We sell ultrasonic flaw detectors and scanners to inspection companies and to builders of inspection systems, who fit them into their own kits.
We need a magnetic crawler with a motorised cross sweep, for corrosion mapping of tanks, vessels and pipes.

1. It works on floors and vertical walls of steel, bare or with up to 0.3 mm of paint, and round pipe from DN 100 (114.3 mm outside). It crosses 2 mm weld caps.
2. Maps are made in straight strips. The operator sets the crawler by hand at the start of each.
3. Sweep: at least 450 mm across the travel, at 3.5 m/min or more. Travel: 3 m/min or more.
4. Payload is 3 kg of probe, water and hanging cable, anywhere in the sweep. Our probe carriers have a 50 mm dovetail foot and are changed without tools.
5. Both positions go straight to our flaw detector as 5 V quadrature, in steps of 0.15 mm or finer.
6. If power fails, or the stop button cuts the supply, it stays on the wall and neither axis moves. A knock must not release it.
7. One operator puts it on and takes it off. Mass is at most 12 kg; packed size at most 750 x 320 x 170 mm. Each lifting point bears 350 N and the safety line's point 1,600 N.
8. Our controller gives 24 V DC, 5 A at most, and RS-485, by a four-pin push-pull plug for an M12 x 1 panel socket.
9. IP66: it runs in couplant water, rust and grit. Our workshop must be able to change the wear parts with hand tools.
10. We expect 100 a year, at a unit cost under €9,000 and one-off tooling under €10,000.

**Design reasoning**

The wall sets the forces. I allow 10.5 kg for the crawler, which with 3 kg of payload weighs 132 N. I add 20 N for hanging leads and 33 N for rolling and seals, so a steady climb takes 185 N. The weld comes on top, and it depends on how hard the wheels hold.

**Holding on, and letting go**

Electromagnets would drop the crawler when the supply fails, so the magnets are permanent. Each front wheel has six 18 x 12 mm discs between two steel poles. I estimate a pull of 310 N on bare steel and 250 N through 0.3 mm of paint. Each rear wheel has one 48 x 20 x 7 mm ring magnet, for about 330 N and 190 N. Together that is 1,280 N bare and 880 N painted. Every pole carries 0.5 mm of nitrile for grip, and so that no pole touches the wall.

Four fixed wheels would be simplest, but one person has to get the crawler off. Tipping it sideways against the front wheels alone already takes about 350 N at a handle, pulled square to its 290 mm lever. Two live rear wheels, about 45 mm either side of the middle, would add 330 x (188 + 97) / 290 = 324 N. Together that is nearly twice what a lifting point must bear.

So the rear wheels switch. Each ring magnet is bonded between two steel keepers and slides 15 mm with them. At one end both keepers lie in the same pole and short the magnet; at the other there is one under each pole. One push rod through the hollow axle moves both magnets from a button at either end, by my estimate with 80 to 110 N. A 25 degree turn then locks the rod's pins in bayonet slots, against knocks. A magnet sensor at the left rear wheel keeps the brake set and both motors off until it finds the magnet on.

**Fitting a motor between the wheels, over a pipe**

A long wheelbase lets a small pipe rise into the belly, so I pack the length tightly: 34 mm of rear wheel radius, 2 mm gap, a 44 mm motor tub, 2 mm gap and 22 mm of arm collar make 104 mm. With 68 mm wheels, a 114.3 mm pipe then rises 16.3 mm above the wheels' plane. The side cases arch up to 20 mm and the belly lies at 21 mm.

Two motors would allow skid steering. But the strips are straight, the rubber tyres would scrub under full magnet pull, and a second motor with its brake adds about 0.5 kg and its price. One 36 mm planetary gear motor lies across the body and drives both axles. It has a power-off brake and gives 4.2 N m at 35 rpm, 10 N m for short times. A 15-tooth pinion drives two idlers, and these a 30-tooth gear on each axle. At 2:1 and 93 % efficiency the wheels get 4.2 x 2 x 0.93 / 0.034 = 230 N, and 547 N at the peak. Lifting both rear wheels onto a 2 mm weld on bare steel adds 660 x 11.5 / 34 = 223 N, so 408 N in all. The motor is large enough.

If one mesh took the whole peak, the pinion would see 10 / 0.0075 = 1,333 N on teeth 6 mm wide. I estimate 780 MPa at the root, which calls for case-hardened 16MnCr5. The pinion has its own bush in the side case, which keeps side load off the gearhead. The axles run in sealed 6802 bearings. At a friction of 0.5 the rear tyres slip at 11.2 N m, which puts up to about 0.96 kN on the bearing beside the gear, against a static rating of roughly 1 kN in stainless steel. A jammed axle, or a friction only slightly higher, would exceed that, so the right plate needs larger bearings, such as 6902, before release.

**An arm that follows the curve**

On the smallest pipe the line from the front axle to its contact leans back by 35 degrees. The arm therefore has to tilt, and I put its pivot on the front axle's own line. The travel encoder's wheel then swings round the front wheels' rims as the arm tilts, and a sprung arm takes up the rest. A pivot further forward would lift it off the steel. Two slit collars clamp the arm by hand anywhere from 0 to 80 degrees. A motor here would cost money and mass for a setting made once per job. The arm drops into two dovetails and is locked by two M3 screws.

For the sweep I compare a ball screw with a belt. A 12 mm screw 560 mm long weighs 0.5 kg and would stand in the couplant; a 6 mm toothed belt weighs 17 g. The belt cannot hold a load without power, so a self-locking worm gear motor drives it. Its 0.8 N m on an 11.46 mm pulley radius gives 70 N, about 65 N after the gears. Carriage and payload weigh 34 N with the arm upright. The carriage runs on a stainless miniature guide, recessed in a 15 x 48 mm rail.

The probe's dovetail is gripped by a sprung jaw and a cam lever with 0.5 mm of eccentricity. A cable chain, 18 x 25 mm inside, carries the probe lead and the hose.

**Making a hundred**

A die-casting tool for the housing alone would use up the tooling budget. Housing, cover, side cases and drive box are therefore milled from 6061 and anodised, with pocket corners rounded for the cutters. Rail and belt cover keep one section over their length, so they are extruded in 6063, sawn and machined. Axles are turned stainless, gears are hobbed, and flat gaskets are cut from nitrile sheet. The lids bear metal to metal round a 1 mm gasket in a 0.8 mm recess, so the screws cannot overcrush it.

Motors, encoders, guide, belt, chain, bearings, seals and sockets are bought. The umbilical socket sits above the rear axle. A nine-core lead leaves the body through a gland and plugs into the drive box. Both position encoders have their own sockets for the flaw detector.

Assembly starts with the rear axle and its wheels. Then come the left bearing plate, the cheeks, the front axle and the housing, and the left side gets its case, front wheel and handle. The right plate follows with motor and gears, then the right case, wheel and handle, board and cover. The arm is built separately. The belt cover unscrews from behind, so a belt is changed with the guide in place, though the right end stop comes off to free the pulley frame.

**Against the brief**

- Walls and paint: to be tested. An even share needs a friction of 152 / 880 = 0.17; I estimate 0.25 at the end of the sweep and expect about 0.5 from wet nitrile. Climbing a 2 mm weld on paint needs about 0.4, which is a thin margin. A slip there can end in a fall, so the kit still needs an overhead arrester for the safety line, to be bought to brake 10.5 + 3 = 13.5 kg below 1,600 N, and the crawler must climb tail first, which keeps the line off the arm.
- Weld caps: drive force met, 408 N of 547 N; grip to be tested.
- DN 100 pipe: body clearance met. The tightest place is the drive box's rear edge, 2.2 mm with the arm flat and more once it is tilted. A 2 mm weld cap would leave only 0.2 mm there, so the arm must be tilted before crossing one; the side cases then clear it by 1.7 mm. Grip, which is weaker on a curve, and probe contact are to be tested.
- Straight strips, set by hand: met; it cannot steer.
- Sweep: met, 500 mm at 4.3 m/min against 450 mm at 3.5 m/min, with 1.6 mm left before each buffer. Travel: met, 3.7 m/min against 3 m/min.
- Payload: drive force met, 34 N of 65 N; the pivot clamp's hold is to be tested.
- Tool-free dovetail: met by the lever, for a foot that measures 50 mm at its neck. Closed, the jaws stand 49.8 mm apart there, and the lever opens them by 0.6 mm to 50.4 mm. The foot slides in with 0.4 mm of play, and the jaw has 0.2 mm left to clamp it. Set 51 mm apart, the jaws could close by only 1 mm more before the moving one met the carriage plate, which would leave nothing to clamp with. The fit, with the foot's tolerance, is to be tested.
- Position steps: met, 0.12 mm along and 0.09 mm across, where 0.15 mm is allowed, as 5 V quadrature.
- Holding without power: magnets, brake and worm need no supply; the grip and the brake's torque are to be tested. Knocks: met by the bayonet only once the button is turned, which the sensor cannot check. The black button's face is therefore to be laser-marked, which the model doesn't show yet, to tell the operator to press it before letting go of the crawler: if it is locked, it stays out.
- One operator: not met yet. The front wheels never switch off, and 350 N at a handle is a hard pull on bare steel. The operator can fall when they let go, so a take-off lever that stands on the steel must lift the handle: at 3 to 1 it takes 370 / 3 = 123 N. Its hook, its foot and its stroke have to be worked out, and then tried on a wall.
- Mass: met, 10.5 kg of 12 kg. Packed size: met, 653 x 286 x 150 mm within 750 x 320 x 170 mm. In use, the chain's loop passes the rail's left end by about 140 mm.
- Lifting points, 350 N: to be proof-loaded, and above 350 N, as a pull straight up needs about 370 N to tip the crawler off bare steel. The handle rod sees about 120 MPa, and each M4 foot screw 175 x 48 / 7.1 = 1,180 N, or 135 MPa.
- Safety line, 1,600 N: to be pull-tested, sideways too, as the line pulls when the arm is upright. The 4 mm pin sees 64 MPa in double shear.
- Supply, RS-485 and plug: met, 4.2 A of 5 A at the peak, with the drive board's RS-485 line on the same four-pin M12 x 1 socket.
- IP66: to be tested.
- Hand-tool service: met for belt and front wheels. Worn tyres mean changing their poles, and the rear ones come out only with the drive unit taken apart. That falls short, and a cure takes a new rear axle, so I ask the buyer whether a ready-built spare axle will do.
- Unit cost and tooling: not costed. Parts and assembly at 100 a year, and the two extrusion dies, have to be priced before release. One drive motor, the hand-set arm and milling instead of casting serve them.

**Still open**

The model that follows does not have these changes yet.

- Holding up its release: the take-off lever, the right plate's larger bearings, the arrester, the black button's marking, the pricing, and the buyer's answer on the rear axle.

design.py (build123d, millimetres) builds the pieces and their assembly, and ends with product, the parts list, where each made piece names the folder of its shop programs. Its other words: bodies: what moves as one, the first standing still; joins: how the copies of a body hold; joints: a tree, each at 0 in the pose drawn; after: joints that move first; holds_by: the pair that keeps a setting, or hand, or load; stops: copies that meet at the end of a range; loops: pins that close a linkage; couples: gears, screws, belts and cables; followers: pushed along until they touch; rolls: how it runs on the floor; springs: their two ends; cables: drawn only; order: each copy with the way it comes from, and how far; show: about six seconds of the product at work; along: threaded on before the wire is fixed; yearly: how many are made in a year; spec: the ratings, loads, sizes and flows of such a product; turn: leaves its place by turning; drives: what moves each axis; tools: tool points with their payload. Part 1 of 5:

FILE: design.py
"""Two-axis magnetic crawler for ultrasonic corrosion mapping: a drive unit on four magnetic wheels, and a raster arm.

x runs along the arm, y is the way of driving, z stands on the steel. Housing parts are drawn from the middle of the
front axle's track, carriage parts from the carriage's middle, and round parts about their own axis, z.
"""
import math
from functools import cache

from build123d import *


# ---- Screws: pitch, clearance hole, cap head, countersunk head, key ----
PITCH = {2: 0.4, 2.5: 0.45, 3: 0.5, 4: 0.7, 5: 0.8, 8: 1.0, 9: 0.75, 12: 1.0}
CLEAR = {2: 2.4, 2.5: 2.9, 3: 3.4, 4: 4.5}
CAP_HEAD = {2: 3.8, 2.5: 4.5, 3: 5.5, 4: 7}
COUNTERBORE = {2.5: 5, 3: 6, 4: 8}
SUNK_HEAD = {3: 6.72, 4: 8.96}
BUTTON_HEAD = {3: 5.7, 4: 7.6}
HEX_KEY = {2: 1.5, 2.5: 2, 3: 2.5, 4: 3}
LEAD_IN = 0.4
PRESS = 0.02  # a reamed hole under its dowel
GASKET_T, GASKET_GAP = 1, 0.8  # free and squeezed

# ---- Wheels and axles ----
WHEEL_D, WHEELBASE = 68, 104
AXLE_Z = WHEEL_D / 2
AXLES_Y = (0, -WHEELBASE)
MID_Y = -WHEELBASE / 2
AXLE_D, AXLE_PLAY = 15, 0.02
BEARING_D, BEARING_W, BEARING_X = 24, 5, 74  # 6802
CLIP_GROOVE, CLIP_SLOT, CLIP_T = 14.3, 1.1, 1  # DIN 471 15 x 1
KEY_W, KEY_SUNK, KEYWAY_OVER, KEY_LONG = 4, 2.5, 1.8, 16  # DIN 6885 4 x 4, on the 12 mm stubs
AXLE_KEY_W, AXLE_KEY_SUNK, AXLE_KEY_OVER, KEY_SHORT = 5, 3, 2.3, 10  # DIN 6885 5 x 5, on 15 mm: long in the gears, short in the rear wheels
TYRE_T, POLE_EDGE = 0.5, 0.25  # nitrile, vulcanised onto every pole, so that no steel touches the wall
POLE_R, RIM_R = AXLE_Z - TYRE_T, AXLE_Z - 0.3
FRONT_WHEEL_X, POLE_W, TREAD_W, POLE_RECESS = 117, 6.5, 12, 3
STUB_D, STUB_END, WAIST_D, WAIST_X = 12, 138.5, 16, 53
HUB_D, FRONT_MAGNET_D, FRONT_MAGNETS, FRONT_MAGNET_R = 60, 18, 6, 19.5  # a wheel pulls 310 N on bare steel and 250 N through 0.3 mm of paint
FRONT_SCREW_R = 26
REAR_WHEEL_X, DISC_W, WIDE_W, RING_W, NARROW_W = 21, 4, 24, 6, 15
REAR_WHEEL_W = DISC_W + WIDE_W + RING_W + NARROW_W
WHEEL_SCREW_R, RING_PILOT_D, RING_PILOT_L, DISC_PILOT_L = 29.7, 64, 1, 4
WHEEL_RING, WHEEL_GROOVE_W, WHEEL_GROOVE_T = (51, 1.5), 2, 1.2  # an O-ring lies in each of a rear wheel's three joints; the room inside is greased
WHEEL_HUB_D, POLE_WEB = 24, 7
# A rear magnet slides between its two keepers. As drawn, both keepers lie in the wide pole, which shorts them, and the wheel does not pull.
# The magenta button pushes one keeper under each pole: 330 N a wheel on bare steel, 190 N through 0.3 mm of paint. The black button pushes them back.
# The wide pole's bore is relieved, which balances the magnets' force: on steel a push takes 80 to 110 N, and from half way the magnets draw themselves on.
# Turning a button then sets the keepers' pins in bayonet locks in the axle, so that no knock switches them off.
REAR_MAGNET = (48, 20, 7)
KEEPER_W, KEEPER_ROOM, KEEPER_PAD_T, KEEPER_PIN_AT = 7, 48.8, 1, 4
RELIEF_D, RELIEF_L = 54, 16
KEEPER_AT, CORE_W = DISC_W + KEEPER_PAD_T, 2 * KEEPER_W + REAR_MAGNET[2]
RELEASE_STROKE = REAR_WHEEL_W - POLE_WEB - KEEPER_PAD_T - KEEPER_AT - CORE_W
LOCK_TURN, KEEPER_PIN_D, PIN_SLOT_W, LOCK_SLOT_W = 25, 3, 3.2, 3.6
ROD_D, ROD_L, ROD_MID = 6, 239, -10
ROD_GROOVE, ROD_GROOVE_W, ROD_GROOVE_D = 35, 2, 4.1  # from each end, for a 4 x 1.5 O-ring
ROD_FLATS, ROD_FLAT_L = 4.6, 2  # by which a button turns the rod
CROWN_D, CROWN_L, CROWN_BASE, CROWN_SLOT = 36, 19, 3, 13
BUTTON_D, BUTTON_W = 39, 7
REAR_AXLE_END, AXLE_BORE, RING_SEAT_D, RING_SEAT_L = 97.5, 6.3, 6.5, 28  # a tube, reamed at each end for the push rod's O-rings

# ---- Body ----
BODY_X, SIDE_X, END_R = 77.5, 102.5, 22
ARC_Z, SIDE_R, ARCH_R = 16, 77, 151
LEDGE_Z, LEDGE_FROM, LEDGE_TO = 66, 47.5, 66  # the last two from the middle of the body
PLATE_T, PLATE_RIM = 4, 1.4
CASE_SEAT_X, CASE_SEAM = BODY_X + PLATE_T, 0.1  # the case bears on the plate, and stands this far off the housing
PIVOT_D, CHEEK_X = 32, 58.5
CUP_D, CUP_X, CUP_BOSS_D, CUP_BOSS_X = 37.8, 91.3, 42, 109.5
SEAL_BOSS_D, SEAL_BOSS_X, ROD_BOSS_D, ROD_BOSS_X = 32, 104.5, 27, 106.5  # round the front axle, and round the push rod inside the cup
SEAL_W, AXLE_SEAL_D, ROD_SEAL_D = 7, 26, 16
THIN_SEAL_W, REAR_SEAL_D, PULLEY_SEAL_D = 3, 21, 12
REAR_SEAL_X = BEARING_X - THIN_SEAL_W - 0.5
CASE_GASKET_W = 2.8
CASE_SCREWS = [(-16, 72.75), (-86, 72.75), (-33, 25.5), (-57.5, 25.5)]  # through case and plate into the housing
RIM_SCREWS = [(MID_Y + s * y, z) for y, z in ((62.5, 56), (30, 22.5)) for s in (1, -1)]  # draw the plate's ends onto the case
CASE_DOWELS, DOWEL_D, DOWEL_L, DOWEL_IN = [(-22.5, 72.75), (-79.5, 72.75)], 4, 16, 7  # through housing, plate and case
CASE_SCREW_X = 94
CASE_PORTS = [(90.5, -13), (90.5, -95.5)]
BELLY_Z, BAY_Z, FLANGE_Z, RIM_Z = 21, 40, 68.5, 77
TUB_Y, TUB_WALL, TUB_ROOM_X = (-68, -24), 3, 64.5
NOSE_X, NOSE_Y, TAIL_X, TAIL_Y = 57, -11, 19, -84
FRONT_BAY_X, REAR_BAY_X, TUB_FLOOR_Z = 34, 14, 25
COVER_Z = RIM_Z + GASKET_GAP
COVER_GASKET_W, COVER_GASKET_ROOM = 2, 2.5
COVER_R, RIDGE_R, COVER_HALF, RIDGE_HALF = 77.5, 82, 41, 47.5
COVER_SCREWS = [(-50, -16.5), (50, -16.5), (-73.5, -72.5), (73.5, -72.5)]
RIDGE_SCREW_Y, RIDGE_SCREW_Z = -82.5, 87
BOARD_Z, BOARD_SIZE, BOARD_HOLES, BOARD_T = 68, (144, 36), (137, 28), 1.6
GLAND_Z = 49
UMBILICAL, UMBILICAL_BOSS = (10.5, -102, 57.5), 17
EYE, EYE_W, EYE_GAP, EYE_T, EYE_REACH, EYE_BOW = (-10, -100, 63.5), 19, 11, 8, 21, 4.5  # a bail that swings out above the rear axle
EAR_W, EAR_R, EYE_PIN_D, EYE_PIN_L = EYE_GAP - 0.4, 5, 4, 20
BOARD_PLUGS, SUPPLY_PLUG_Y = {"magnets": -25, "encoder": -14.5, "brake": -5, "motor": 3, "arm": 18}, -53
SUPPLY_PLUG_END, SUPPLY_PLUG_H = -67.2, 10.5  # JST VHR-4N, mated: its rear end, and its latch over the board
SENSOR_SIZE = (12, 4, 6)  # a Hall switch behind the wall finds 55 mT at the left rear wheel's ring when its magnet is on, and 1 mT when it is off
GUARD_R, GUARD_T, GUARD_SCREW = 27, 2, (39, 47)

# ---- Drive train, module 1 ----
MOTOR = (-46, 46)
MOTOR_D, MOTOR_PILOT, MOTOR_PCD = 36, 22, 28
PINION_Z, FRONT_IDLER_Z, REAR_IDLER_Z, AXLE_GEAR_Z = 15, 26, 38, 30  # teeth
GEAR_W, GEAR_X, BACKLASH = 6, 82.8, 0.1
GEAR_HUB_X = BEARING_X + BEARING_W
GEAR_CLIP_X = GEAR_HUB_X + KEY_LONG
GEAR_HUB_D, KEY_ROOM_D = 23, 26.5
GEAR_FLOOR_X = GEAR_X + GEAR_W + 0.5
JOURNAL_D, JOURNAL_BUSH_D, JOURNAL_BUSH_L = 12, 14, 10  # the pinion's own bearing, which keeps the side load off the gearhead
BUSH_OVER = 0.03  # bushes are sold so much over their seats
IDLER_PIN_D, IDLER_PIN_L, IDLER_PIN_IN = 8, 16, 3  # a pin's other end lies in the side case, which holds it square
IDLER_JOURNAL_D = IDLER_PIN_D - 0.03  # f7, as the bush asks

# ---- Handles ----
HANDLE_D, HANDLE_SPAN, HANDLE_RISE, HANDLE_BEND, HANDLE_TILT = 8, 114, 33, 10, 45
FOOT_D, FOOT_X, FOOT_SHOULDER, FOOT_PIN, FOOT_END, SPIGOT_D = 14, 89.5, 16, 22.5, 26, 10
FOOT_SCREW_X, FOOT_DOWEL_X, FOOT_SEAT = 87.5, 95, 7.5  # the heel is solid up to the screw's head
HEEL_D, HEEL_BLANK_D, HEEL_SHOULDER, HEEL_STEP = FOOT_D + 0.2, 24, 6.5, 4.2
TONGUE_W, TONGUE_L, SLEEVE_L = 4, 6.5, 15
HANDLE_FOLD, SLEEVE_LIFT = 106, 16

# ---- Arm pivot ----
COLLAR_R, CHEEK_TOP, CHEEK_FRONT, CHEEK_BACK, CHEEK_OUT = 22, 68.5, 19, -9, 77.2
CROSS_ROD, CROSS_ROD_D, CROSS_ROD_X = (2, 66), 8, 73
DOVETAIL_X, DOVETAIL_Z, DOVETAIL_LEAD, LOCK_SCREW, LOCK_THREAD = 68, 53, 1, (15.5, 65), 7.4
CLAMP_SCREW, LUG_Y, LUG_Z, SLIT = (65, 22.7), 27.5, (24, 43), 1.5
CLIP_SCREW, CLIP_BORE, CLIP_BAND, CLIP_HOLE = (72.5, 39), 4.4, 1.2, 10  # of the P-clip, closed on the link cable
PAD_SCREWS = [(63, -5.5), (73, -5.5)]
PIVOT_DOWN, ROD_SCREW_Z = 80, 65.5
BRIDGE_TOP, SADDLE_SCREW, SADDLE_SEAT, SADDLE_TOP = 70, (66, 28.5), 78, 91
MOUNT_X = (27, 50)
DRAIN_W, DRAIN_T = 7, 1.5  # across the bridge's top, under the inner mounting screws

# ---- Rail and raster drive ----
RAIL_L, RAIL_FROM = 653, -337
RAIL_BACK, RAIL_FRONT, RAIL_WEB, RAIL_BOTTOM, RAIL_TOP = 45, 60, 5, 62, 110
RAIL_Z = (RAIL_BOTTOM + RAIL_TOP) / 2
GUIDE_Y, RECESS_H, SLOT_Y = RAIL_BACK + RAIL_WEB, 33, 53.5
RAIL_HOLES_THROUGH, RAIL_HOLES_TOP = (-324, 308), (-311, 224)
STROKE, STROKE_MID, CARRIAGE_X = 500, -5, 184
GUIDE_L, GUIDE_PITCH, GUIDE_HOLES = 562, 40, 14
GUIDE_XS = [STROKE_MID + GUIDE_PITCH * (k - (GUIDE_HOLES - 1) / 2) for k in range(GUIDE_HOLES)]
BUFFER_T, STOP_L, STOP_H, STOP_SCREWS = 4, 25, 28, 13
STOP_XS = [STROKE_MID + s * (GUIDE_L / 2 + BUFFER_T + STOP_L / 2) for s in (-1, 1)]
ARM_BACK, BELT_ROOM_Y, ARM_TOP = 33, 34.5, 109.5
BELT_COVER_X, FRAME_X, FLANGE_X, FRAME_END, FRAME_Y = -285, 211, 204, 308, 39
BELT_COVER_SCREWS, BELT_COVER_SUNK = (-245, -165, -85, 115, 195), 4.5  # from the back, so that the belt is changed with the guide in place
BELT_PITCH, PULLEY_TEETH, BELT_W, BELT_Y = 3, 24, 6, 40.5  # HTD 3M
PULLEY_R = BELT_PITCH * PULLEY_TEETH / math.tau
PULLEY_X, IDLER_X = 243, -303
IDLER_HOUSING_X, IDLER_SCREW = -319, (-306, 19.5)
IDLER_SLACK, IDLER_TRAVEL = 1.5, 2.5  # the housing's gap to the belt cover, and how far it slides to tension the belt
RASTER_GEAR_Z = 20  # teeth
SHAFT_BEARING_D, SHAFT_FLOAT, ENCODER_D = 16, 0.2, 22
SHAFT_BEARING_SEAT = SHAFT_BEARING_D - 0.01  # N7
SHAFT_D, SMALL_KEY, SMALL_KEY_L, SMALL_KEY_SUNK = 8, 2, 6, 1.2  # DIN 6885 2 x 2 x 6
RASTER_TILT = 6  # the line of the three gears rises toward the motor
WORM_BOX, WORM_END, WORM_HOLES, WORM_BOSS = (46, 32, 25), 14.5, (33, 18), 10  # the raster motor's gearbox
WORM_CAN_D, WORM_CAN_L, WORM_ENCODER_L, WORM_SHAFT_D, WORM_FLAT, WORM_OUT = 24.4, 37, 6, 6, 2.5, 14
BOX_X, BOX_END, BOX_BACK, BOX_BOTTOM, NOTCH_X, NOTCH_Y = 222, 307, -25, 42, 260, 13.5
BOX_SOLE, BOX_SOLE_Y = 12, 17.5  # round the upright motor; it meets the steel before the travel encoder does when the robot is tipped off
BOX_LID_T = 3
BOX_REAR = BOX_BACK + BOX_LID_T + GASKET_GAP
GEAR_ROOM, GEAR_ROOM_Y, BULKHEAD_Y, DECK_Y, ISLAND_Y = (231, 303, 47, 106), 19.5, 14.5, 27.4, 27.5
LID_GASKET_W, LID_GASKET_ROOM = 1.8, 2.6
BOX_GASKET_ROOM, BOX_SCREW_ROOM = 2.1, 5  # in the motor room's lid
WIRE_ROOM_Z, WIRE_WAY_W, WIRE_WAY_Y, WIRE_HOLE = 72.5, 3.1, 22, (272.7, 53.2)  # walled off from the gears
MOTOR_ROOM = (266.5, 299.5, 15, 107)
BOX_SCREWS = [(x, z) for x in (226.5, 303.3) for z in (46, 106)]
BOX_LID_SCREWS = [(x, z) for x in (263.7, 303) for z in (16.5, 61, 105.5)]
FRAME_SCREWS = [(x, RAIL_Z + z) for x in (264, 295) for z in (-11, 11)]  # clear of the guide
BOX_TOP_HOLES = [(275.5, 26.5), (292.5, 26.5)]
BOX_SOCKET_Y, REMOTE_Z, LINK_Z, BOX_SOCKET_L = 24, 98.5, 56, 6
SWITCH_SOCKET = (244, 25, BOX_BOTTOM)
ARM_BOARD, ARM_BOARD_SIZE, ARM_BOARD_HOLES, ARM_BOARD_LIFT = (283, 84), (30, 42), 23, 3
ARM_PLUGS = {"link": (-5.5, 17), "switches": (8, 17), "motor": (0, 1.5)}
SWITCH_L, SWITCH_REACH = 18, 3  # a switch trips when the magnet is so near its middle
ENCODER_Y, CAP_Y, KNOB_NECK, KNOB_D, KNOB_W = -9, -23, 2.5, 26, 9.5
ENCODER_SCREWS = [(-10, -10), (10, 10)]
ENCODER_SOCKET_Y, EARTH_SCREW = -15, (-11.5, 7)

# ---- Travel encoder ----
POST_X, POST_TOP, POST_SCREWS, POST_SCREW_Z = 209, 79, (19, 27), 72
SWING, SWING_DOWN, SWING_UP, SWING_STOP = (219.5, 44), 18, 5, 9  # the wheel follows a pipe down at any setting of the arm, and a weld up
POST_BACK, POST_FRONT, POST_END, SWING_Y, SWING_BOTTOM = -9, 10.5, 32.2, -20, 15.5
SWING_PIN_L, SWING_PIN_IN, STOP_PIN_D, STOP_PIN_L, STOP_PIN_OUT = 25, 8.8, 4, 16, 4
SWING_FLOAT = 0.3  # under the shoulder screw's head
MEASURE_D, MEASURE_X, MEASURE_W = 40, 173, 5
MEASURE_SCREWS = [(190, 20), (201, 20)]
SWING_SPRING, SWING_SPRING_Z, SWING_SPRING_L = (201, -14.2), 39, 22
SPRING_D, SPRING_WIRE, SPRING_POCKET_D = 7, 0.8, 7.6

# ---- Carriage, from its middle ----
PLATE_Y, PLATE_FRONT, PLATE_HALF, PLATE_BOTTOM, PLATE_TOP = GUIDE_Y + 16, 71, 31, 55, 108
SLIDER_HOLES = 25
SHOE_X, SHOE_W, SHOE_OVER, SHOE_SCREWS, SHOE_SCREW_Z = -25, 18, 3, (-27, -19.5), 64  # it stays 4 mm off the pulleys, so that the buffers work first
POINTER_SCREWS = [(-3, 68.5), (3, 68.5)]
BRACKET_Z, BRACKET_FRONT, BRACKET_SCREWS, BRACKET_SCREW_Z = 100, 76, (-22, 22), 104.3
BRACKET_X, BRACKET_W = -143, 14.5
BRACKET_HOLES = [(-133, 110.5), (-126.5, 88), (-95.5, 71), (-59, 71)]
TAB_SCREWS = (-139.5, -132)
HOLDER_X, HOLDER_END, HOLDER_FRONT, HOLDER_WALL, HOLDER_Z = -37, 26, 87, 82.5, 70
HOLDER_SCREWS, HOLDER_SCREW_Z, SILL_SCREWS = (-17, 2), 86, [(-24, 79), (11.5, 79)]
JAW_X, JAW_END = 28, 35
JAW_NECK = 49.8  # between the closed jaws; the lever opens them by 0.6, so that a 50 mm foot slides in and is clamped
JAW_LIP_T = 3  # past the carriage plate's end
JAW_PINS, JAW_PIN_D, JAW_PIN_L, JAW_POCKET = [(76.5, 77.5), (76.5, 94.5)], 5, 20, 4
CAM_R, CAM_THROW, CAM_W = 6.5, 0.5, 13  # so small a throw locks itself at any angle; half turns of the eye bolt set the grip
LEVER = (JAW_END + CAM_R + CAM_THROW, 74.5, 86)
LEVER_UP, LEVER_DOWN, HEEL_L = 100, 5, 9  # as drawn it is at dead centre; pushed home, the flat of its heel lies on the jaw and its lower pin
GRIP_ROWS = [(9, 6.5, 4), (16, 6.5, 4), (26, 6.8, 3.9), (38, 9, 3.7), (48, 10, 3.4), (56, 8.6, 2.8), (60.5, 5.2, 1.9), (62, 1.6, 0.8)]  # along, half width, half thickness

# ---- Cable chain, 18 x 25 inside ----
LINK_PITCH, LINK_H, LINK_W, LINK_WALL, LINK_BAR, LINK_END = 33.4, 23, 38, 2, 13.5, 33
CHAIN_FROM, CHAIN_Z = (-56, 44), RAIL_TOP + 2
LINK_ANGLES = [180, 180, 179, 177, 177, 131, 84, 33, 2, 2, 1, 1, 0, 0, 0]
LINK_BEND, LINK_SLACK = 55, 6
CHAIN_PINS = [CHAIN_FROM]
for turn in LINK_ANGLES:
    CHAIN_PINS.append((CHAIN_PINS[-1][0] + LINK_PITCH * math.cos(math.radians(turn)), CHAIN_PINS[-1][1] + LINK_PITCH * math.sin(math.radians(turn))))
END_SCREW_X, END_SCREW_ZS, END_BASE = 24, (12, 26), 3
TAB_Y, TAB_T = CHAIN_PINS[-1][1] + LINK_H / 2, 3.5
ANCHOR_SCREWS, ANCHOR_Y, ANCHOR_T = (-28, -75), CHAIN_FROM[1] - LINK_H / 2 + END_BASE, 5

UP, DOWN, LEFT, RIGHT, AHEAD, BACK = (0, 0, 1), (0, 0, -1), (-1, 0, 0), (1, 0, 0), (0, 1, 0), (0, -1, 0)
CUT = Mode.SUBTRACT
ON_BASE, UNDER_TOP = (Align.CENTER, Align.CENTER, Align.MIN), (Align.CENTER, Align.CENTER, Align.MAX)


# ======== Sketches and features that many pieces share ========

def polar(centre, r, degrees):
    return centre[0] + r * math.cos(math.radians(degrees)), centre[1] + r * math.sin(math.radians(degrees))


def bearing_to(a, b):
    return math.degrees(math.atan2(b[1] - a[1], b[0] - a[0]))


def apex(a, to_a, b, to_b):
    """The upper point that lies at those distances from a and from b."""
    span = math.dist(a, b)
    swing = math.degrees(math.acos((to_a**2 + span**2 - to_b**2) / (2 * to_a * span)))
    return max((polar(a, to_a, bearing_to(a, b) + s * swing) for s in (-1, 1)), key=lambda p: p[1])


def outline(*points):
    """A closed sketch. (u, v) is a corner, (u, v, r) a rounded one, ("via", u, v) a point on an arc to the next."""
    with BuildSketch() as sketch:
        with BuildLine():
            for k, here in enumerate(points):
                after = points[(k + 1) % len(points)]
                if after[0] == "via":
                    ThreePointArc(here[:2], after[1:], points[(k + 2) % len(points)][:2])
                elif here[0] != "via":
                    Line(here[:2], after[:2])
        make_face()
        for corner in (p for p in points if p[0] != "via" and len(p) == 3):
            fillet(sketch.vertices().sort_by_distance((*corner[:2], 0))[0], corner[2])
    return sketch.sketch


def panel(u0, u1, v0, v1, r=0):
    with BuildSketch() as sketch:
        with Locations(((u0 + u1) / 2, (v0 + v1) / 2)):
            RectangleRounded(abs(u1 - u0), abs(v1 - v0), r) if r else Rectangle(abs(u1 - u0), abs(v1 - v0))
    return sketch.sketch


def discs(d, *centres):
    with BuildSketch() as sketch:
        with Locations(*centres):
            Circle(d / 2)
    return sketch.sketch


def slot(a, b, width):
    with BuildSketch() as sketch:
        with Locations(((a[0] + b[0]) / 2, (a[1] + b[1]) / 2)):
            SlotCenterToCenter(math.dist(a, b), width, rotation=bearing_to(a, b))
    return sketch.sketch


def prism(sketch, along, start, end, mode=Mode.ADD):
    """Extrudes a sketch along an axis; its u, v are y, z along "x", x, z along "y", and x, y along "z"."""
    plane, way = {"x": (Plane.YZ.offset(start), RIGHT), "y": (Plane.XZ.offset(-start), AHEAD), "z": (Plane.XY.offset(start), UP)}[along]
    extrude(plane * sketch, amount=end - start, dir=way, mode=mode)


def block(x0, x1, y0, y1, z0, z1, mode=Mode.ADD):
    with Locations(((x0 + x1) / 2, (y0 + y1) / 2, (z0 + z1) / 2)):
        Box(abs(x1 - x0), abs(y1 - y0), abs(z1 - z0), mode=mode)


def facing(point, way, x=None):
    """A place at that point with its z axis pointing that way."""
    return Plane(point, x_dir=x or (AHEAD if way in (LEFT, RIGHT) else RIGHT), z_dir=way).location


def turned(profile, place=Location(), mode=Mode.ADD):
    """Revolves (radius, z) corners about z."""
    revolve(place * (Plane.XZ * outline(*profile)), axis=Axis.Z.located(place), mode=mode)


def sleeve(outer, bore, length, edge=LEAD_IN, mouth=LEAD_IN):
    """The profile of a plain ring with broken edges."""
    o, i = outer / 2, bore / 2
    return [(i + mouth, 0), (o - edge, 0), (o, edge), (o, length - edge), (o - edge, length), (i + mouth, length), (i, length - mouth), (i, mouth)]


def drilled(point, face, d, depth, lead=0):
    """A hole into the face that looks that way."""
    with Locations(facing(point, face)):
        Cylinder(d / 2, depth, align=UNDER_TOP, mode=CUT)
        if lead:
            Cone(d / 2, d / 2 + lead, lead, align=UNDER_TOP, mode=CUT)


def tapped(point, face, size, depth, blind=True):
    drilled(point, face, size, depth)
    if blind:
        drilled(point, face, round(size - PITCH[size] + 0.001, 2 if size <= 3 else 1), depth + 2 * PITCH[size])


def countersunk(point, face, size, depth):
    drilled(point, face, CLEAR[size], depth, (SUNK_HEAD[size] - CLEAR[size]) / 2)


def counterbored(point, face, size, sunk, depth):
    drilled(point, face, CLEAR[size], depth)
    drilled(point, face, COUNTERBORE[size], sunk)


def keyway(bore, width, over, start, end):
    block(0, bore / 2 + over, -width / 2, width / 2, start, end, CUT)


@cache
def gear_teeth(teeth):
    """Involute spur teeth of module 1 and 20 degrees, the first on +x."""
    pitch, angle = teeth / 2, math.radians(20)
    base, root, tip = pitch * math.cos(angle), pitch - 1.25, pitch + 1
    radii = [max(base, root) + (tip - max(base, root)) * (k / 4) ** 1.5 for k in range(5)]
    rolled = [math.acos(min(1, base / r)) for r in radii]
    half = [math.degrees((math.pi / 2 - BACKLASH) / teeth + math.tan(angle) - angle - math.tan(a) + a) for a in rolled]
    with BuildSketch() as sketch:
        with BuildLine():
            for k in range(teeth):
                mid, step = 360 * k / teeth, 360 / teeth
                rise, fall = ([polar((0, 0), r, mid + s * h) for r, h in zip(radii, half)] for s in (-1, 1))
                Spline(*rise)
                RadiusArc(rise[-1], fall[-1], -tip)
                Spline(*fall)
                if base > root:
                    Line(polar((0, 0), root, mid - half[0]), rise[0])
                    Line(fall[0], polar((0, 0), root, mid + half[0]))
                RadiusArc(polar((0, 0), root, mid + half[0]), polar((0, 0), root, mid + step - half[0]), -root)
        make_face()
    return sketch.sketch


def cut_teeth(teeth, start, end):
    """Hobs the gaps into a turned blank."""
    prism(discs(teeth + 4, (0, 0)) - gear_teeth(teeth), "z", start, end, CUT)


def meshed(centre, teeth, phase, other, other_teeth):
    """The angle at which the other gear's teeth fall into this one's gaps."""
    line = bearing_to(centre, other)
    return line + 180 - 180 / other_teeth - (phase - line) * teeth / other_teeth


FRONT_AXLE, REAR_AXLE = ((y, AXLE_Z) for y in AXLES_Y)
FRONT_IDLER = apex(MOTOR, (PINION_Z + FRONT_IDLER_Z) / 2, FRONT_AXLE, (AXLE_GEAR_Z + FRONT_IDLER_Z) / 2)
REAR_IDLER = apex(MOTOR, (PINION_Z + REAR_IDLER_Z) / 2, REAR_AXLE, (AXLE_GEAR_Z + REAR_IDLER_Z) / 2)
MOTOR_SCREWS = [polar(MOTOR, MOTOR_PCD / 2, 45 + 90 * k) for k in range(4)]
RASTER_AXES = PULLEY, RASTER_IDLER, RASTER_OUTPUT = [polar((PULLEY_X, RAIL_Z), k * RASTER_GEAR_Z, RASTER_TILT) for k in range(3)]
WORM_SCREWS = [(WORM_END - WORM_BOX[0] / 2 + i * WORM_HOLES[0] / 2, j * WORM_HOLES[1] / 2) for i in (1, -1) for j in (1, -1)]
RASTER_MOTOR_SCREWS = [(RASTER_OUTPUT[0] + v, RASTER_OUTPUT[1] + u) for u, v in WORM_SCREWS]
FRONT_POCKETS = [polar((0, 0), FRONT_MAGNET_R, 360 * k / FRONT_MAGNETS) for k in range(FRONT_MAGNETS)]
FRONT_SCREWS = [polar((0, 0), FRONT_SCREW_R, 30 + 120 * k) for k in range(3)]
WHEEL_SCREWS = [polar((0, 0), WHEEL_SCREW_R, 60 + 120 * k) for k in range(3)]
BOARD_SCREWS = [(i * BOARD_HOLES[0] / 2, MOTOR[0] + j * BOARD_HOLES[1] / 2) for i in (-1, 1) for j in (-1, 1)]
ARM_BOARD_SCREWS = [(ARM_BOARD[0] + s * ARM_BOARD_HOLES / 2, ARM_BOARD[1]) for s in (-1, 1)]
FOOT_YS = [MID_Y + s * HANDLE_SPAN / 2 for s in (1, -1)]


# ======== Drive unit: housing ========

def cover_plan(inset=0):
    side, ridge = COVER_HALF - inset, RIDGE_HALF - inset
    return outline((-BODY_X, MID_Y - side), (0, MID_Y - ridge), (BODY_X, MID_Y - side), (BODY_X, MID_Y + side), (0, MID_Y + ridge), (-BODY_X, MID_Y + side))


def tub_room(half, tail=True):
    """The room round the motor, with a bay for the gland ahead and one for the umbilical behind."""
    back, front = TUB_Y[0] + TUB_WALL, TUB_Y[1] - TUB_WALL
    rear_bay = [(-REAR_BAY_X, back, 3), (-REAR_BAY_X, TAIL_Y + 5, 5.5), (REAR_BAY_X, TAIL_Y + 5, 5.5), (REAR_BAY_X, back, 3)] if tail else []
    front_bay = [(FRONT_BAY_X, front, 3), (FRONT_BAY_X, NOSE_Y - 4, 5.5), (-FRONT_BAY_X, NOSE_Y - 4, 5.5), (-FRONT_BAY_X, front, 3)]
    return outline((-half, back, 3.5), *rear_bay, (half, back, 3.5), (half, front, 3.5), *front_bay, (-half, front, 3.5))


def opening():
    return tub_room(BOARD_SIZE[0] / 2 + 1.5)


def cover_seal_line(wider):
    """Round the housing's opening, with an eye round the ridge screw."""
    with BuildSketch() as line:
        add(opening())
        offset(amount=wider)
        with Locations((0, RIDGE_SCREW_Y)):
            Circle(CLEAR[3] / 2 + wider)
    return line.sketch


def make_housing():
    back, front = TUB_Y
    (eye_x, eye_y, eye_z), (_, socket_y, socket_z), boss_x = EYE, UMBILICAL, TAIL_X - UMBILICAL_BOSS
    ear_left, ear_right, ear_root = eye_x - EAR_W / 2, eye_x + EAR_W / 2, eye_y + 2 * EAR_R
    with BuildPart() as housing:
        prism(cover_plan(1), "z", FLANGE_Z, COVER_Z)
        prism(panel(-BODY_X, BODY_X, back, front), "z", BELLY_Z, FLANGE_Z)
        prism(outline((-BODY_X, back), (-TAIL_X, back, 5.5), (-TAIL_X, TAIL_Y, 4), (TAIL_X, TAIL_Y, 4), (TAIL_X, back, 5.5), (BODY_X, back), (BODY_X, front),
                      (NOSE_X, front, 5.5), (NOSE_X, NOSE_Y, 3), (-NOSE_X, NOSE_Y, 3), (-NOSE_X, front, 5.5), (-BODY_X, front)), "z", BAY_Z, FLANGE_Z)
        prism(outline((-3, back), (-3, TAIL_Y), (boss_x, TAIL_Y, 3.2), (boss_x, socket_y, 1), (TAIL_X, socket_y, 1), (TAIL_X, back)), "z", socket_z - 9, FLANGE_Z)
        prism(outline((-TAIL_X, back), (-TAIL_X, TAIL_Y, 4), (ear_left, TAIL_Y - 6, 3.2), (ear_left, eye_y - EAR_R, 1), (ear_right, eye_y - EAR_R, 1), (ear_right, ear_root, 3.2),
                      (boss_x, ear_root, 3.2), (boss_x, eye_y), (TAIL_X, eye_y), (TAIL_X, back)), "z", eye_z - EAR_R, FLANGE_Z)
        prism(cover_seal_line(COVER_GASKET_ROOM), "z", RIM_Z, COVER_Z, CUT)  # the cover bears on the metal round its gasket
        prism(panel(-TUB_ROOM_X, TUB_ROOM_X, back + TUB_WALL, front - TUB_WALL, 5.5), "z", TUB_FLOOR_Z, RIM_Z, CUT)
        prism(tub_room(45, tail=False), "z", BAY_Z + 3, RIM_Z, CUT)
        prism(tub_room(45), "z", BAY_Z + 9.5, RIM_Z, CUT)
        prism(opening(), "z", BOARD_Z, RIM_Z, CUT)
        drilled((BODY_X, *MOTOR), RIGHT, MOTOR_D + 0.6, 18)
        drilled((BODY_X, *MOTOR), RIGHT, 40, 1.2)  # seat of the O-ring
        for y, z in CASE_SCREWS:
            tapped((BODY_X, y, z), RIGHT, 4, 10)
            tapped((-BODY_X, y, z), LEFT, 4, 10)
        for y, z in CASE_DOWELS:
            drilled((BODY_X, y, z), RIGHT, DOWEL_D - PRESS, DOWEL_IN)
            drilled((-BODY_X, y, z), LEFT, DOWEL_D - PRESS, DOWEL_IN)
        for x, y in BOARD_SCREWS:
            tapped((x, y, BOARD_Z), UP, 3, 6)
        for x, y in COVER_SCREWS:
            counterbored((x, y, BAY_Z), DOWN, 3, FLANGE_Z - BAY_Z, COVER_Z - BAY_Z) if y > MID_Y else drilled((x, y, COVER_Z), UP, CLEAR[3], COVER_Z - FLANGE_Z)
        tapped((0, RIDGE_SCREW_Y, RIM_Z), UP, 3, 7)
        drilled((ear_left, eye_y, eye_z), LEFT, EYE_PIN_D - PRESS, EAR_W)
        tapped(UMBILICAL, BACK, 12, 12)
        drilled(UMBILICAL, BACK, 11, TAIL_Y + 11 - socket_y)
        tapped((0, NOSE_Y, GLAND_Z), AHEAD, 8, 4, blind=False)
        for side in (-1, 1):
            tapped((side * GUARD_SCREW[0], NOSE_Y, GUARD_SCREW[1]), AHEAD, 3, 7)
    return housing.part


def make_tether_eye():
    """About its pin, which lies along x; it hangs toward -z."""
    r = EYE_T / 2
    with BuildPart() as eye:
        prism(outline((-EYE_W / 2, r), (-EYE_W / 2, EYE_W / 2 - EYE_REACH), ("via", 0, -EYE_REACH), (EYE_W / 2, EYE_W / 2 - EYE_REACH), (EYE_W / 2, r)), "y", -r, r)
        prism(slot((0, r), (0, EYE_GAP / 2 + EYE_BOW - EYE_REACH), EYE_GAP), "y", -r, r, CUT)
        prism(panel(-r, r, 0, r) - discs(EYE_T, (0, 0)), "x", -EYE_W / 2, EYE_W / 2, CUT)
        drilled((EYE_W / 2, 0, 0), RIGHT, CLEAR[EYE_PIN_D], EYE_W)
    return eye.part


def make_cover_gasket():
    with BuildPart() as gasket:
        prism(cover_seal_line(COVER_GASKET_W), "z", 0, GASKET_T)
        prism(opening(), "z", 0, GASKET_T, CUT)
        prism(discs(CLEAR[3], (0, RIDGE_SCREW_Y)), "z", 0, GASKET_T, CUT)
    return gasket.part


def cover_radius(x):
    return RIDGE_R - (RIDGE_R - COVER_R) * abs(x) / BODY_X


def make_cover():
    with BuildPart() as cover:
        turned([(0, -BODY_X), (COVER_R, -BODY_X), (RIDGE_R, 0), (COVER_R, BODY_X), (0, BODY_X)], facing((0, MID_Y, ARC_Z), RIGHT, DOWN))
        prism(cover_plan(), "z", COVER_Z, ARC_Z + RIDGE_R + 1, Mode.INTERSECT)
        prism(tub_room(BOARD_SIZE[0] / 2 + 1), "z", COVER_Z, BOARD_Z + BOARD_T + SUPPLY_PLUG_H + 3, CUT)  # over both bays, clear of the mated plugs
        prism(panel(-71, 71, -65, -30, 5.5), "z", COVER_Z, COVER_Z + 10, CUT)
        for x, y in COVER_SCREWS:
            tapped((x, y, COVER_Z), DOWN, 3, 5.5)
        counterbored((0, RIDGE_SCREW_Y, ARC_Z + RIDGE_R), UP, 3, ARC_Z + RIDGE_R - RIDGE_SCREW_Z, ARC_Z + RIDGE_R - COVER_Z)
    return cover.part


def make_front_guard():
    inner = GUARD_R - GUARD_T
    with BuildPart() as guard:
        prism(discs(2 * GUARD_R, FRONT_AXLE) - discs(2 * inner, FRONT_AXLE), "x", -NOSE_X, NOSE_X)
        prism(discs(2 * GUARD_R, FRONT_AXLE) & panel(NOSE_Y, NOSE_Y + 2.5, 42, 70), "x", -NOSE_X, NOSE_X)  # flange
        prism(outline((-NOSE_X, NOSE_Y), (NOSE_X, NOSE_Y), (NOSE_X, 18.5), (0, 21), (-NOSE_X, 18.5)), "z", 42, 70, Mode.INTERSECT)
        block(-8, 8, NOSE_Y, NOSE_Y + 2.5, 42, 56, CUT)  # way for the gland
        for side in (-1, 1):
            drilled((side * GUARD_SCREW[0], NOSE_Y + 2.5, GUARD_SCREW[1]), AHEAD, CLEAR[3], 2.5)
    return guard.part


def belly(inset):
    """The lower edge of a side case, from its rear end to its front end: an arch that clears a 100 mm pipe."""
    r, arch = END_R - inset, (MID_Y, AXLE_Z - math.sqrt((ARCH_R + END_R) ** 2 - MID_Y**2))
    return [("via", *polar(REAR_AXLE, r, 225)), polar(REAR_AXLE, r, bearing_to(REAR_AXLE, arch)), ("via", *polar(arch, ARCH_R + inset, 90)),
            polar(FRONT_AXLE, r, bearing_to(FRONT_AXLE, arch)), ("via", *polar(FRONT_AXLE, r, -45))]


def plate_outline(inset):
    ledge, top, half, end = LEDGE_Z - inset, 80 - inset, 43.4 - inset, LEDGE_TO - inset
    return outline(polar(REAR_AXLE, END_R - inset, 162), *belly(inset), polar(FRONT_AXLE, END_R - inset, 18), (MID_Y + end, ledge, 3.2), (MID_Y + half, ledge, 2.8 + inset), (MID_Y + half, top, 10 - inset),
                   (MID_Y - half, top, 10 - inset), (MID_Y - half, ledge, 2.8 + inset), (MID_Y - end, ledge, 3.2))


@cache
def gear_room(wider=0, motor_r=10):
    with BuildSketch() as room:
        for centre, teeth in ((FRONT_AXLE, AXLE_GEAR_Z), (FRONT_IDLER, FRONT_IDLER_Z), (REAR_IDLER, REAR_IDLER_Z), (REAR_AXLE, AXLE_GEAR_Z)):
            with Locations(centre):
                Circle(teeth / 2 + 1.6 + wider)
        with Locations(MOTOR):
            Circle(motor_r + wider)
        fillet([v for v in room.vertices() if sum(v.distance_to(e) < 1e-4 for e in room.edges()) == 2], 1)
    return room.sketch


def seal_line(wider):
    """Round the gears and the heads of the motor's screws."""
    return gear_room(wider, MOTOR_D / 2)


def side_case(hand):
    crown = (MID_Y, ARC_Z)
    step = ARC_Z + math.sqrt(SIDE_R**2 - LEDGE_FROM**2)
    with BuildPart() as case:
        prism(outline(polar(REAR_AXLE, END_R, 162), *belly(0), polar(FRONT_AXLE, END_R, 18), (MID_Y + LEDGE_TO, LEDGE_Z, 2), (MID_Y + LEDGE_FROM, LEDGE_Z, 2.6), (MID_Y + LEDGE_FROM, step, 4),
                      ("via", *polar(crown, SIDE_R, 90)), (MID_Y - LEDGE_FROM, step, 4), (MID_Y - LEDGE_FROM, LEDGE_Z, 2.6), (MID_Y - LEDGE_TO, LEDGE_Z, 2)),
              "x", BODY_X + CASE_SEAM, SIDE_X)
        prism(discs(CUP_BOSS_D, REAR_AXLE), "x", SIDE_X, CUP_BOSS_X)
        prism(discs(SEAL_BOSS_D, FRONT_AXLE), "x", SIDE_X, SEAL_BOSS_X)
        prism(plate_outline(PLATE_RIM), "x", BODY_X, CASE_SEAT_X, CUT)
        prism(seal_line(CASE_GASKET_W + 0.1), "x", BODY_X, CASE_SEAT_X + GASKET_GAP, CUT)
        prism(gear_room(), "x", BODY_X, GEAR_FLOOR_X, CUT)
        drilled((GEAR_FLOOR_X, *MOTOR), LEFT, JOURNAL_BUSH_D, JOURNAL_BUSH_L + 0.5, LEAD_IN)
        for idler in (FRONT_IDLER, REAR_IDLER):
            drilled((GEAR_FLOOR_X, *idler), LEFT, IDLER_PIN_D + 0.02, 6.5, LEAD_IN)
        prism(discs(GEAR_HUB_D + 1, FRONT_AXLE), "x", GEAR_FLOOR_X, GEAR_CLIP_X + CLIP_T + 0.5, CUT)
        prism(discs(GEAR_HUB_D + 1, REAR_AXLE), "x", GEAR_FLOOR_X, REAR_AXLE_END + 0.5, CUT)
        prism(discs(CUP_D, REAR_AXLE) - discs(ROD_BOSS_D, REAR_AXLE), "x", CUP_X, CUP_BOSS_X, CUT)
        drilled((CUP_BOSS_X, *REAR_AXLE), RIGHT, CUP_D, CUP_BOSS_X - ROD_BOSS_X)
        drilled((ROD_BOSS_X, *REAR_AXLE), RIGHT, ROD_SEAL_D, SEAL_W, LEAD_IN)
        drilled((SIDE_X, *REAR_AXLE), RIGHT, ROD_D + 0.6, SIDE_X - BODY_X)
        drilled((SEAL_BOSS_X, *FRONT_AXLE), RIGHT, AXLE_SEAL_D, SEAL_W, LEAD_IN)
        drilled((SIDE_X, *FRONT_AXLE), RIGHT, AXLE_D + 1, SIDE_X - BODY_X)
        for y, z in CASE_SCREWS:
            counterbored((SIDE_X, y, z), RIGHT, 4, SIDE_X - CASE_SCREW_X, SIDE_X - BODY_X)
        for y, z in RIM_SCREWS:
            counterbored((SIDE_X, y, z), RIGHT, 3, SIDE_X - CASE_SCREW_X, SIDE_X - BODY_X)
        for y, z in CASE_DOWELS:
            drilled((CASE_SEAT_X, y, z), LEFT, DOWEL_D + 0.02, DOWEL_L - DOWEL_IN - PLATE_T + 0.5, LEAD_IN)
        for y in FOOT_YS:
            tapped((FOOT_SCREW_X, y, LEDGE_Z), UP, 4, 10)
            drilled((FOOT_DOWEL_X, y, LEDGE_Z), UP, 3 - PRESS, 6)
        for x, y in CASE_PORTS:
            surface = ARC_Z + math.sqrt(SIDE_R**2 - (y - MID_Y) ** 2)
            drilled((x, y, surface + 2), UP, 2.4, 4.5)
        if hand < 0:
            mirror(about=Plane.YZ, mode=Mode.REPLACE)
    return case.part


def make_right_case():
    return side_case(1)


def make_left_case():
    return side_case(-1)


def bearing_plate(hand):
    outer = BODY_X + PLATE_T
    with BuildPart() as plate:
        prism(plate_outline(PLATE_RIM + 0.15), "x", BODY_X, outer)
        prism(discs(40, REAR_AXLE), "x", REAR_SEAL_X, BODY_X)
        prism(discs(PIVOT_D - 0.04, FRONT_AXLE), "x", CHEEK_X, BODY_X)
        for axle in (FRONT_AXLE, REAR_AXLE):
            drilled((outer, *axle), RIGHT, BEARING_D - PRESS, outer - BEARING_X, LEAD_IN)
            drilled((outer, *axle), RIGHT, REAR_SEAL_D, outer - CHEEK_X)
        drilled((REAR_SEAL_X, *REAR_AXLE), LEFT, REAR_SEAL_D, THIN_SEAL_W, LEAD_IN)
        drilled((CHEEK_X, *FRONT_AXLE), LEFT, AXLE_SEAL_D, SEAL_W, LEAD_IN)
        for y, z in CASE_SCREWS:
            drilled((outer, y, z), RIGHT, CLEAR[4], PLATE_T)
        for y, z in RIM_SCREWS:
            tapped((outer, y, z), RIGHT, 3, PLATE_T, blind=False)
        for y, z in CASE_DOWELS:
            drilled((outer, y, z), RIGHT, DOWEL_D + 0.02, PLATE_T)
        if hand > 0:
            for axle in (FRONT_AXLE, REAR_AXLE):
                drilled((outer, *axle), RIGHT, KEY_ROOM_D, outer - GEAR_HUB_X + 0.1)  # the gear's key drops into its seat here
            drilled((outer, *MOTOR), RIGHT, MOTOR_PILOT + 0.05, PLATE_T)
            for y, z in MOTOR_SCREWS:
                countersunk((outer, y, z), RIGHT, 3, PLATE_T)
            for idler in (FRONT_IDLER, REAR_IDLER):
                drilled((outer, *idler), RIGHT, IDLER_PIN_D - PRESS, IDLER_PIN_IN, LEAD_IN)  # blind, as the motor's O-ring lies behind it
        else:
            mirror(about=Plane.YZ, mode=Mode.REPLACE)
    return plate.part


def make_right_plate():
    return bearing_plate(1)


def make_left_plate():
    return bearing_plate(-1)


def make_case_gasket():
    with BuildPart() as gasket:
        prism(seal_line(CASE_GASKET_W), "z", 0, GASKET_T)
        prism(seal_line(0.4), "z", 0, GASKET_T, CUT)
    return gasket.part


def make_drive_board():
    with BuildPart() as board:
        with BuildSketch():
            RectangleRounded(*BOARD_SIZE, 3)
            with GridLocations(*BOARD_HOLES, 2, 2):
                Circle(1.6, mode=CUT)
        extrude(amount=BOARD_T)
    return board.part


# ======== Drive unit: axles, gears and wheels ========

def clip_groove(z, toward):
    """A circlip's groove that starts at z and is wider toward one side, as corners of a rising profile."""
    low, high = sorted((z, z + toward * CLIP_SLOT))
    r = (AXLE_D - AXLE_PLAY) / 2
    return [(r, low), (CLIP_GROOVE / 2, low), (CLIP_GROOVE / 2, high), (r, high)]


AXLE_R = (AXLE_D - AXLE_PLAY) / 2
STUB_R, STUB_X = (STUB_D - AXLE_PLAY) / 2, FRONT_WHEEL_X + POLE_RECESS
LEFT_CLIP_X = -BEARING_X - BEARING_W
REAR_WHEEL_XS = (REAR_WHEEL_X, -REAR_WHEEL_X - REAR_WHEEL_W)
POLE_HUB_AT = REAR_WHEEL_W - THIN_SEAL_W - KEY_SHORT
# Two circlips inside each rear wheel bear on the hubs of its disc and its narrow pole: where each begins, and the way it lies from there.
WHEEL_CLIPS = [(x + at, way) for x in REAR_WHEEL_XS for at, way in ((KEEPER_AT, 1), (POLE_HUB_AT, -1))]
FRONT_AXLE_PROFILE = [(0, -STUB_END), (STUB_R - 0.5, -STUB_END), (STUB_R, 0.5 - STUB_END), (STUB_R, -STUB_X), (AXLE_R - 0.5, -STUB_X), (AXLE_R, 1.5 - STUB_X), *clip_groove(LEFT_CLIP_X, -1),
                      (AXLE_R, -WAIST_X - 2), (WAIST_D / 2, -WAIST_X), (WAIST_D / 2, WAIST_X), (AXLE_R, WAIST_X + 2),
                      *clip_groove(GEAR_CLIP_X, 1), (AXLE_R, STUB_X - 1.5), (AXLE_R - 0.5, STUB_X), (STUB_R, STUB_X), (STUB_R, STUB_END - 0.5), (STUB_R - 0.5, STUB_END), (0, STUB_END)]
REAR_AXLE_PROFILE = [(0, -REAR_AXLE_END), (AXLE_R - 0.6, -REAR_AXLE_END), (AXLE_R, 1.5 - REAR_AXLE_END), *clip_groove(LEFT_CLIP_X, -1), *(p for clip in sorted(WHEEL_CLIPS) for p in clip_groove(*clip)),
                     *clip_groove(GEAR_CLIP_X, 1), (AXLE_R, REAR_AXLE_END - 0.5), (AXLE_R - 0.3, REAR_AXLE_END), (0, REAR_AXLE_END)]
GEAR_KEY_X, WHEEL_KEY_X = (GEAR_HUB_X + GEAR_CLIP_X) / 2, FRONT_WHEEL_X + POLE_W + TREAD_W / 2
REAR_KEY_XS = [x + POLE_HUB_AT + KEY_SHORT / 2 for x in REAR_WHEEL_XS]
KEEPER_PIN_XS = [x + KEEPER_AT + KEEPER_PIN_AT for x in REAR_WHEEL_XS]


def key_seat(z, length, shaft_d, width=AXLE_KEY_W, sunk=AXLE_KEY_SUNK):
    prism(slot((0, z - (length - width) / 2), (0, z + (length - width) / 2), width), "x", shaft_d / 2 - sunk, shaft_d, CUT)


def make_front_axle():
    with BuildPart() as axle:
        turned(FRONT_AXLE_PROFILE)
        key_seat(GEAR_KEY_X, KEY_LONG, AXLE_D)
        for side, face in ((-1, DOWN), (1, UP)):
            key_seat(side * WHEEL_KEY_X, KEY_LONG, STUB_D, KEY_W, KEY_SUNK)
            tapped((0, 0, side * STUB_END), face, 4, 9)
    return axle.part


def dimple(z, turn):
    """For the detent's ball."""
    with Locations(Rot(0, 0, turn) * facing((-AXLE_D / 2, 0, z), LEFT)):
        Cone(0, 1.3, 1.3, align=UNDER_TOP, mode=CUT)

def slotted_axle():
    over = (LOCK_SLOT_W - PIN_SLOT_W) / 2  # the keepers meet their pads before a pin meets its slot's end
    with BuildPart() as axle:
        turned(REAR_AXLE_PROFILE)
        key_seat(GEAR_KEY_X, KEY_LONG, AXLE_D)
        for z in REAR_KEY_XS:
            key_seat(z, KEY_SHORT, AXLE_D)
        drilled((0, 0, REAR_AXLE_END), UP, AXLE_BORE, 2 * REAR_AXLE_END)
        for side, face in ((-1, DOWN), (1, UP)):
            drilled((0, 0, side * REAR_AXLE_END), face, RING_SEAT_D, RING_SEAT_L, LEAD_IN)
        for pin in KEEPER_PIN_XS:
            prism(slot((0, pin - over), (0, pin + RELEASE_STROKE), PIN_SLOT_W), "y", -AXLE_D, AXLE_D, CUT)
            dimple(pin, 0)
    return axle.part


def make_rear_axle():
    reach = AXLE_R * math.sin(math.radians(LOCK_TURN / 2) + math.asin(KEEPER_PIN_D / 2 / AXLE_R)) + 0.02 - LOCK_SLOT_W / 2
    with BuildPart() as axle:
        add(slotted_axle())
        for z in (pin + RELEASE_STROKE for pin in KEEPER_PIN_XS):  # the bayonet: a cross slot that the pin is turned into
            extrude(Rot(0, 0, LOCK_TURN / 2) * (Plane.XZ * slot((-reach, z), (reach, z), LOCK_SLOT_W)), amount=AXLE_D, both=True, mode=CUT)
            dimple(z, LOCK_TURN)
    return axle.part


AXLE_GEAR_FACE, AXLE_GEAR_SEAT = GEAR_X - GEAR_HUB_X, GEAR_CLIP_X - GEAR_HUB_X
GEAR_HUB_R, AXLE_GEAR_R = GEAR_HUB_D / 2, AXLE_GEAR_Z / 2 + 1
AXLE_GEAR_NOSE = [(7.9, 0), (8.9, 0), (8.9, 0.5), (GEAR_HUB_R - 0.4, 0.5), (GEAR_HUB_R, 0.9)]  # it touches the bearing's inner ring only
AXLE_GEAR_PROFILE = [*AXLE_GEAR_NOSE, (GEAR_HUB_R, AXLE_GEAR_FACE - LEAD_IN), (GEAR_HUB_R + LEAD_IN, AXLE_GEAR_FACE), (AXLE_GEAR_R, AXLE_GEAR_FACE),
                     (AXLE_GEAR_R, AXLE_GEAR_FACE + GEAR_W), (GEAR_HUB_R + LEAD_IN, AXLE_GEAR_FACE + GEAR_W), (GEAR_HUB_R, AXLE_GEAR_FACE + GEAR_W + LEAD_IN),
                     (GEAR_HUB_R, AXLE_GEAR_SEAT - LEAD_IN), (GEAR_HUB_R - LEAD_IN, AXLE_GEAR_SEAT), (AXLE_D / 2, AXLE_GEAR_SEAT), (AXLE_D / 2, 0.4)]


def make_axle_gear():
    with BuildPart() as gear:
        turned(AXLE_GEAR_PROFILE)
        keyway(AXLE_D, AXLE_KEY_W, AXLE_KEY_OVER, 0, AXLE_GEAR_SEAT)
        cut_teeth(AXLE_GEAR_Z, AXLE_GEAR_FACE, AXLE_GEAR_FACE + GEAR_W)
    return gear.part


def gear_blank(teeth, bore, width=GEAR_W):
    return [(bore / 2 + 0.3, 0), (teeth / 2 + 1, 0), (teeth / 2 + 1, width), (bore / 2 + 0.3, width), (bore / 2, width - 0.3), (bore / 2, 0.3)]


def plain_gear(teeth, bore, width=GEAR_W, key=0):
    with BuildPart() as gear:
        turned(gear_blank(teeth, bore, width))
        if key:
            keyway(bore, key, key / 2, 0, width)
        cut_teeth(teeth, 0, width)
    return gear.part


BUSH_D = 10


def make_front_idler():
    return plain_gear(FRONT_IDLER_Z, BUSH_D)


def make_rear_idler():
    return plain_gear(REAR_IDLER_Z, BUSH_D)


def idler_pin_profile(foot_d=IDLER_PIN_D, journal_d=IDLER_JOURNAL_D):
    foot, journal = foot_d / 2, journal_d / 2
    step = [(foot, IDLER_PIN_IN), (journal, IDLER_PIN_IN)] * (foot > journal)
    return [(0, 0), (foot - LEAD_IN, 0), (foot, LEAD_IN), *step, (journal, IDLER_PIN_L - 1), (journal - LEAD_IN, IDLER_PIN_L), (0, IDLER_PIN_L)]


def make_idler_pin():
    with BuildPart() as pin:
        turned(idler_pin_profile())
    return pin.part


PINION_L, PINION_BORE, PINION_FLAT = 14.5, 8.05, 3.03  # on the gearhead's 8 mm shaft, 7 over its flat
JOURNAL_R = JOURNAL_D / 2 - 0.015


def pinion_blank(bore, journal_r=JOURNAL_R):
    tip = PINION_Z / 2 + 1
    return [(bore / 2, 0), (tip, 0), (tip, GEAR_W), (journal_r, GEAR_W), (journal_r, PINION_L - 0.4), (journal_r - 0.4, PINION_L), (bore / 2, PINION_L)]


def make_pinion():
    with BuildPart() as gear:
        turned(pinion_blank(2 * PINION_FLAT - 0.5))
        prism(discs(PINION_BORE, (0, 0)) & panel(-PINION_BORE, PINION_FLAT, -PINION_BORE, PINION_BORE), "z", 0, PINION_L, CUT)
        cut_teeth(PINION_Z, 0, GEAR_W)
    return gear.part


def pole_rim(width):
    return [(POLE_R - POLE_EDGE, 0), (POLE_R, POLE_EDGE), (POLE_R, width - POLE_EDGE), (POLE_R - POLE_EDGE, width)]


def tyre(pole_width):
    with BuildPart() as band:
        prism(discs(WHEEL_D, (0, 0)) - discs(2 * POLE_R, (0, 0)), "z", POLE_EDGE, pole_width - POLE_EDGE)
    return band.part


def make_front_tyre():
    return tyre(POLE_W)


def make_wide_tyre():
    return tyre(WIDE_W)


def make_narrow_tyre():
    return tyre(NARROW_W)


FRONT_POLE_PROFILE = [(STUB_D / 2 + 0.3, 0), *pole_rim(POLE_W), (12, POLE_W), (12, POLE_W - POLE_RECESS),
                      (STUB_D / 2 + 0.3, POLE_W - POLE_RECESS), (STUB_D / 2, POLE_W - POLE_RECESS - 0.3), (STUB_D / 2, 0.3)]


def make_front_pole():
    with BuildPart() as pole:
        turned(FRONT_POLE_PROFILE)
        keyway(STUB_D, KEY_W, KEYWAY_OVER, 0, POLE_W)
        for x, y in FRONT_SCREWS:
            countersunk((x, y, POLE_W), UP, 3, POLE_W)
            tapped((x, -y, POLE_W), UP, 3, POLE_W, blind=False)  # for the other pole's screws; in the outer pole, jacking screws here let it down on the hub and lift it off
    return pole.part


HUB_PROFILE = sleeve(HUB_D - 0.1, STUB_D, TREAD_W)


def make_wheel_hub():
    with BuildPart() as hub:
        turned(HUB_PROFILE)
        keyway(STUB_D, KEY_W, KEYWAY_OVER, 0, TREAD_W)
        for x, y in FRONT_POCKETS:
            drilled((x, y, TREAD_W), UP, FRONT_MAGNET_D + 0.2, TREAD_W, LEAD_IN)
        for x, y in FRONT_SCREWS:
            drilled((x, y, TREAD_W), UP, CLEAR[3], TREAD_W)
    return hub.part


def make_tread():
    with BuildPart() as tread:
        with BuildSketch():
            Circle(AXLE_Z)
            Circle(HUB_D / 2, mode=CUT)
        extrude(amount=TREAD_W)
    return tread.part


WASHER_T = 4
WASHER_PROFILE = [(CLEAR[4] / 2, 0), (11.3, 0), (11.5, 0.2), (11.5, WASHER_T - 1), (9.5, WASHER_T), (SUNK_HEAD[4] / 2, WASHER_T), (CLEAR[4] / 2, WASHER_T - (SUNK_HEAD[4] - CLEAR[4]) / 2)]


def make_wheel_washer():
    with BuildPart() as washer:
        turned(WASHER_PROFILE)
    return washer.part


ROOM_R, BORE_R, SEAL_R, DISC_PILOT_R, DISC_END = KEEPER_ROOM / 2, AXLE_D / 2, REAR_SEAL_D / 2, RELIEF_D / 2 - 0.02, DISC_W + DISC_PILOT_L
DISC_GROOVE_AT, DISC_GROOVE_R = DISC_W + (DISC_PILOT_L - WHEEL_GROOVE_W) / 2, RELIEF_D / 2 - WHEEL_GROOVE_T
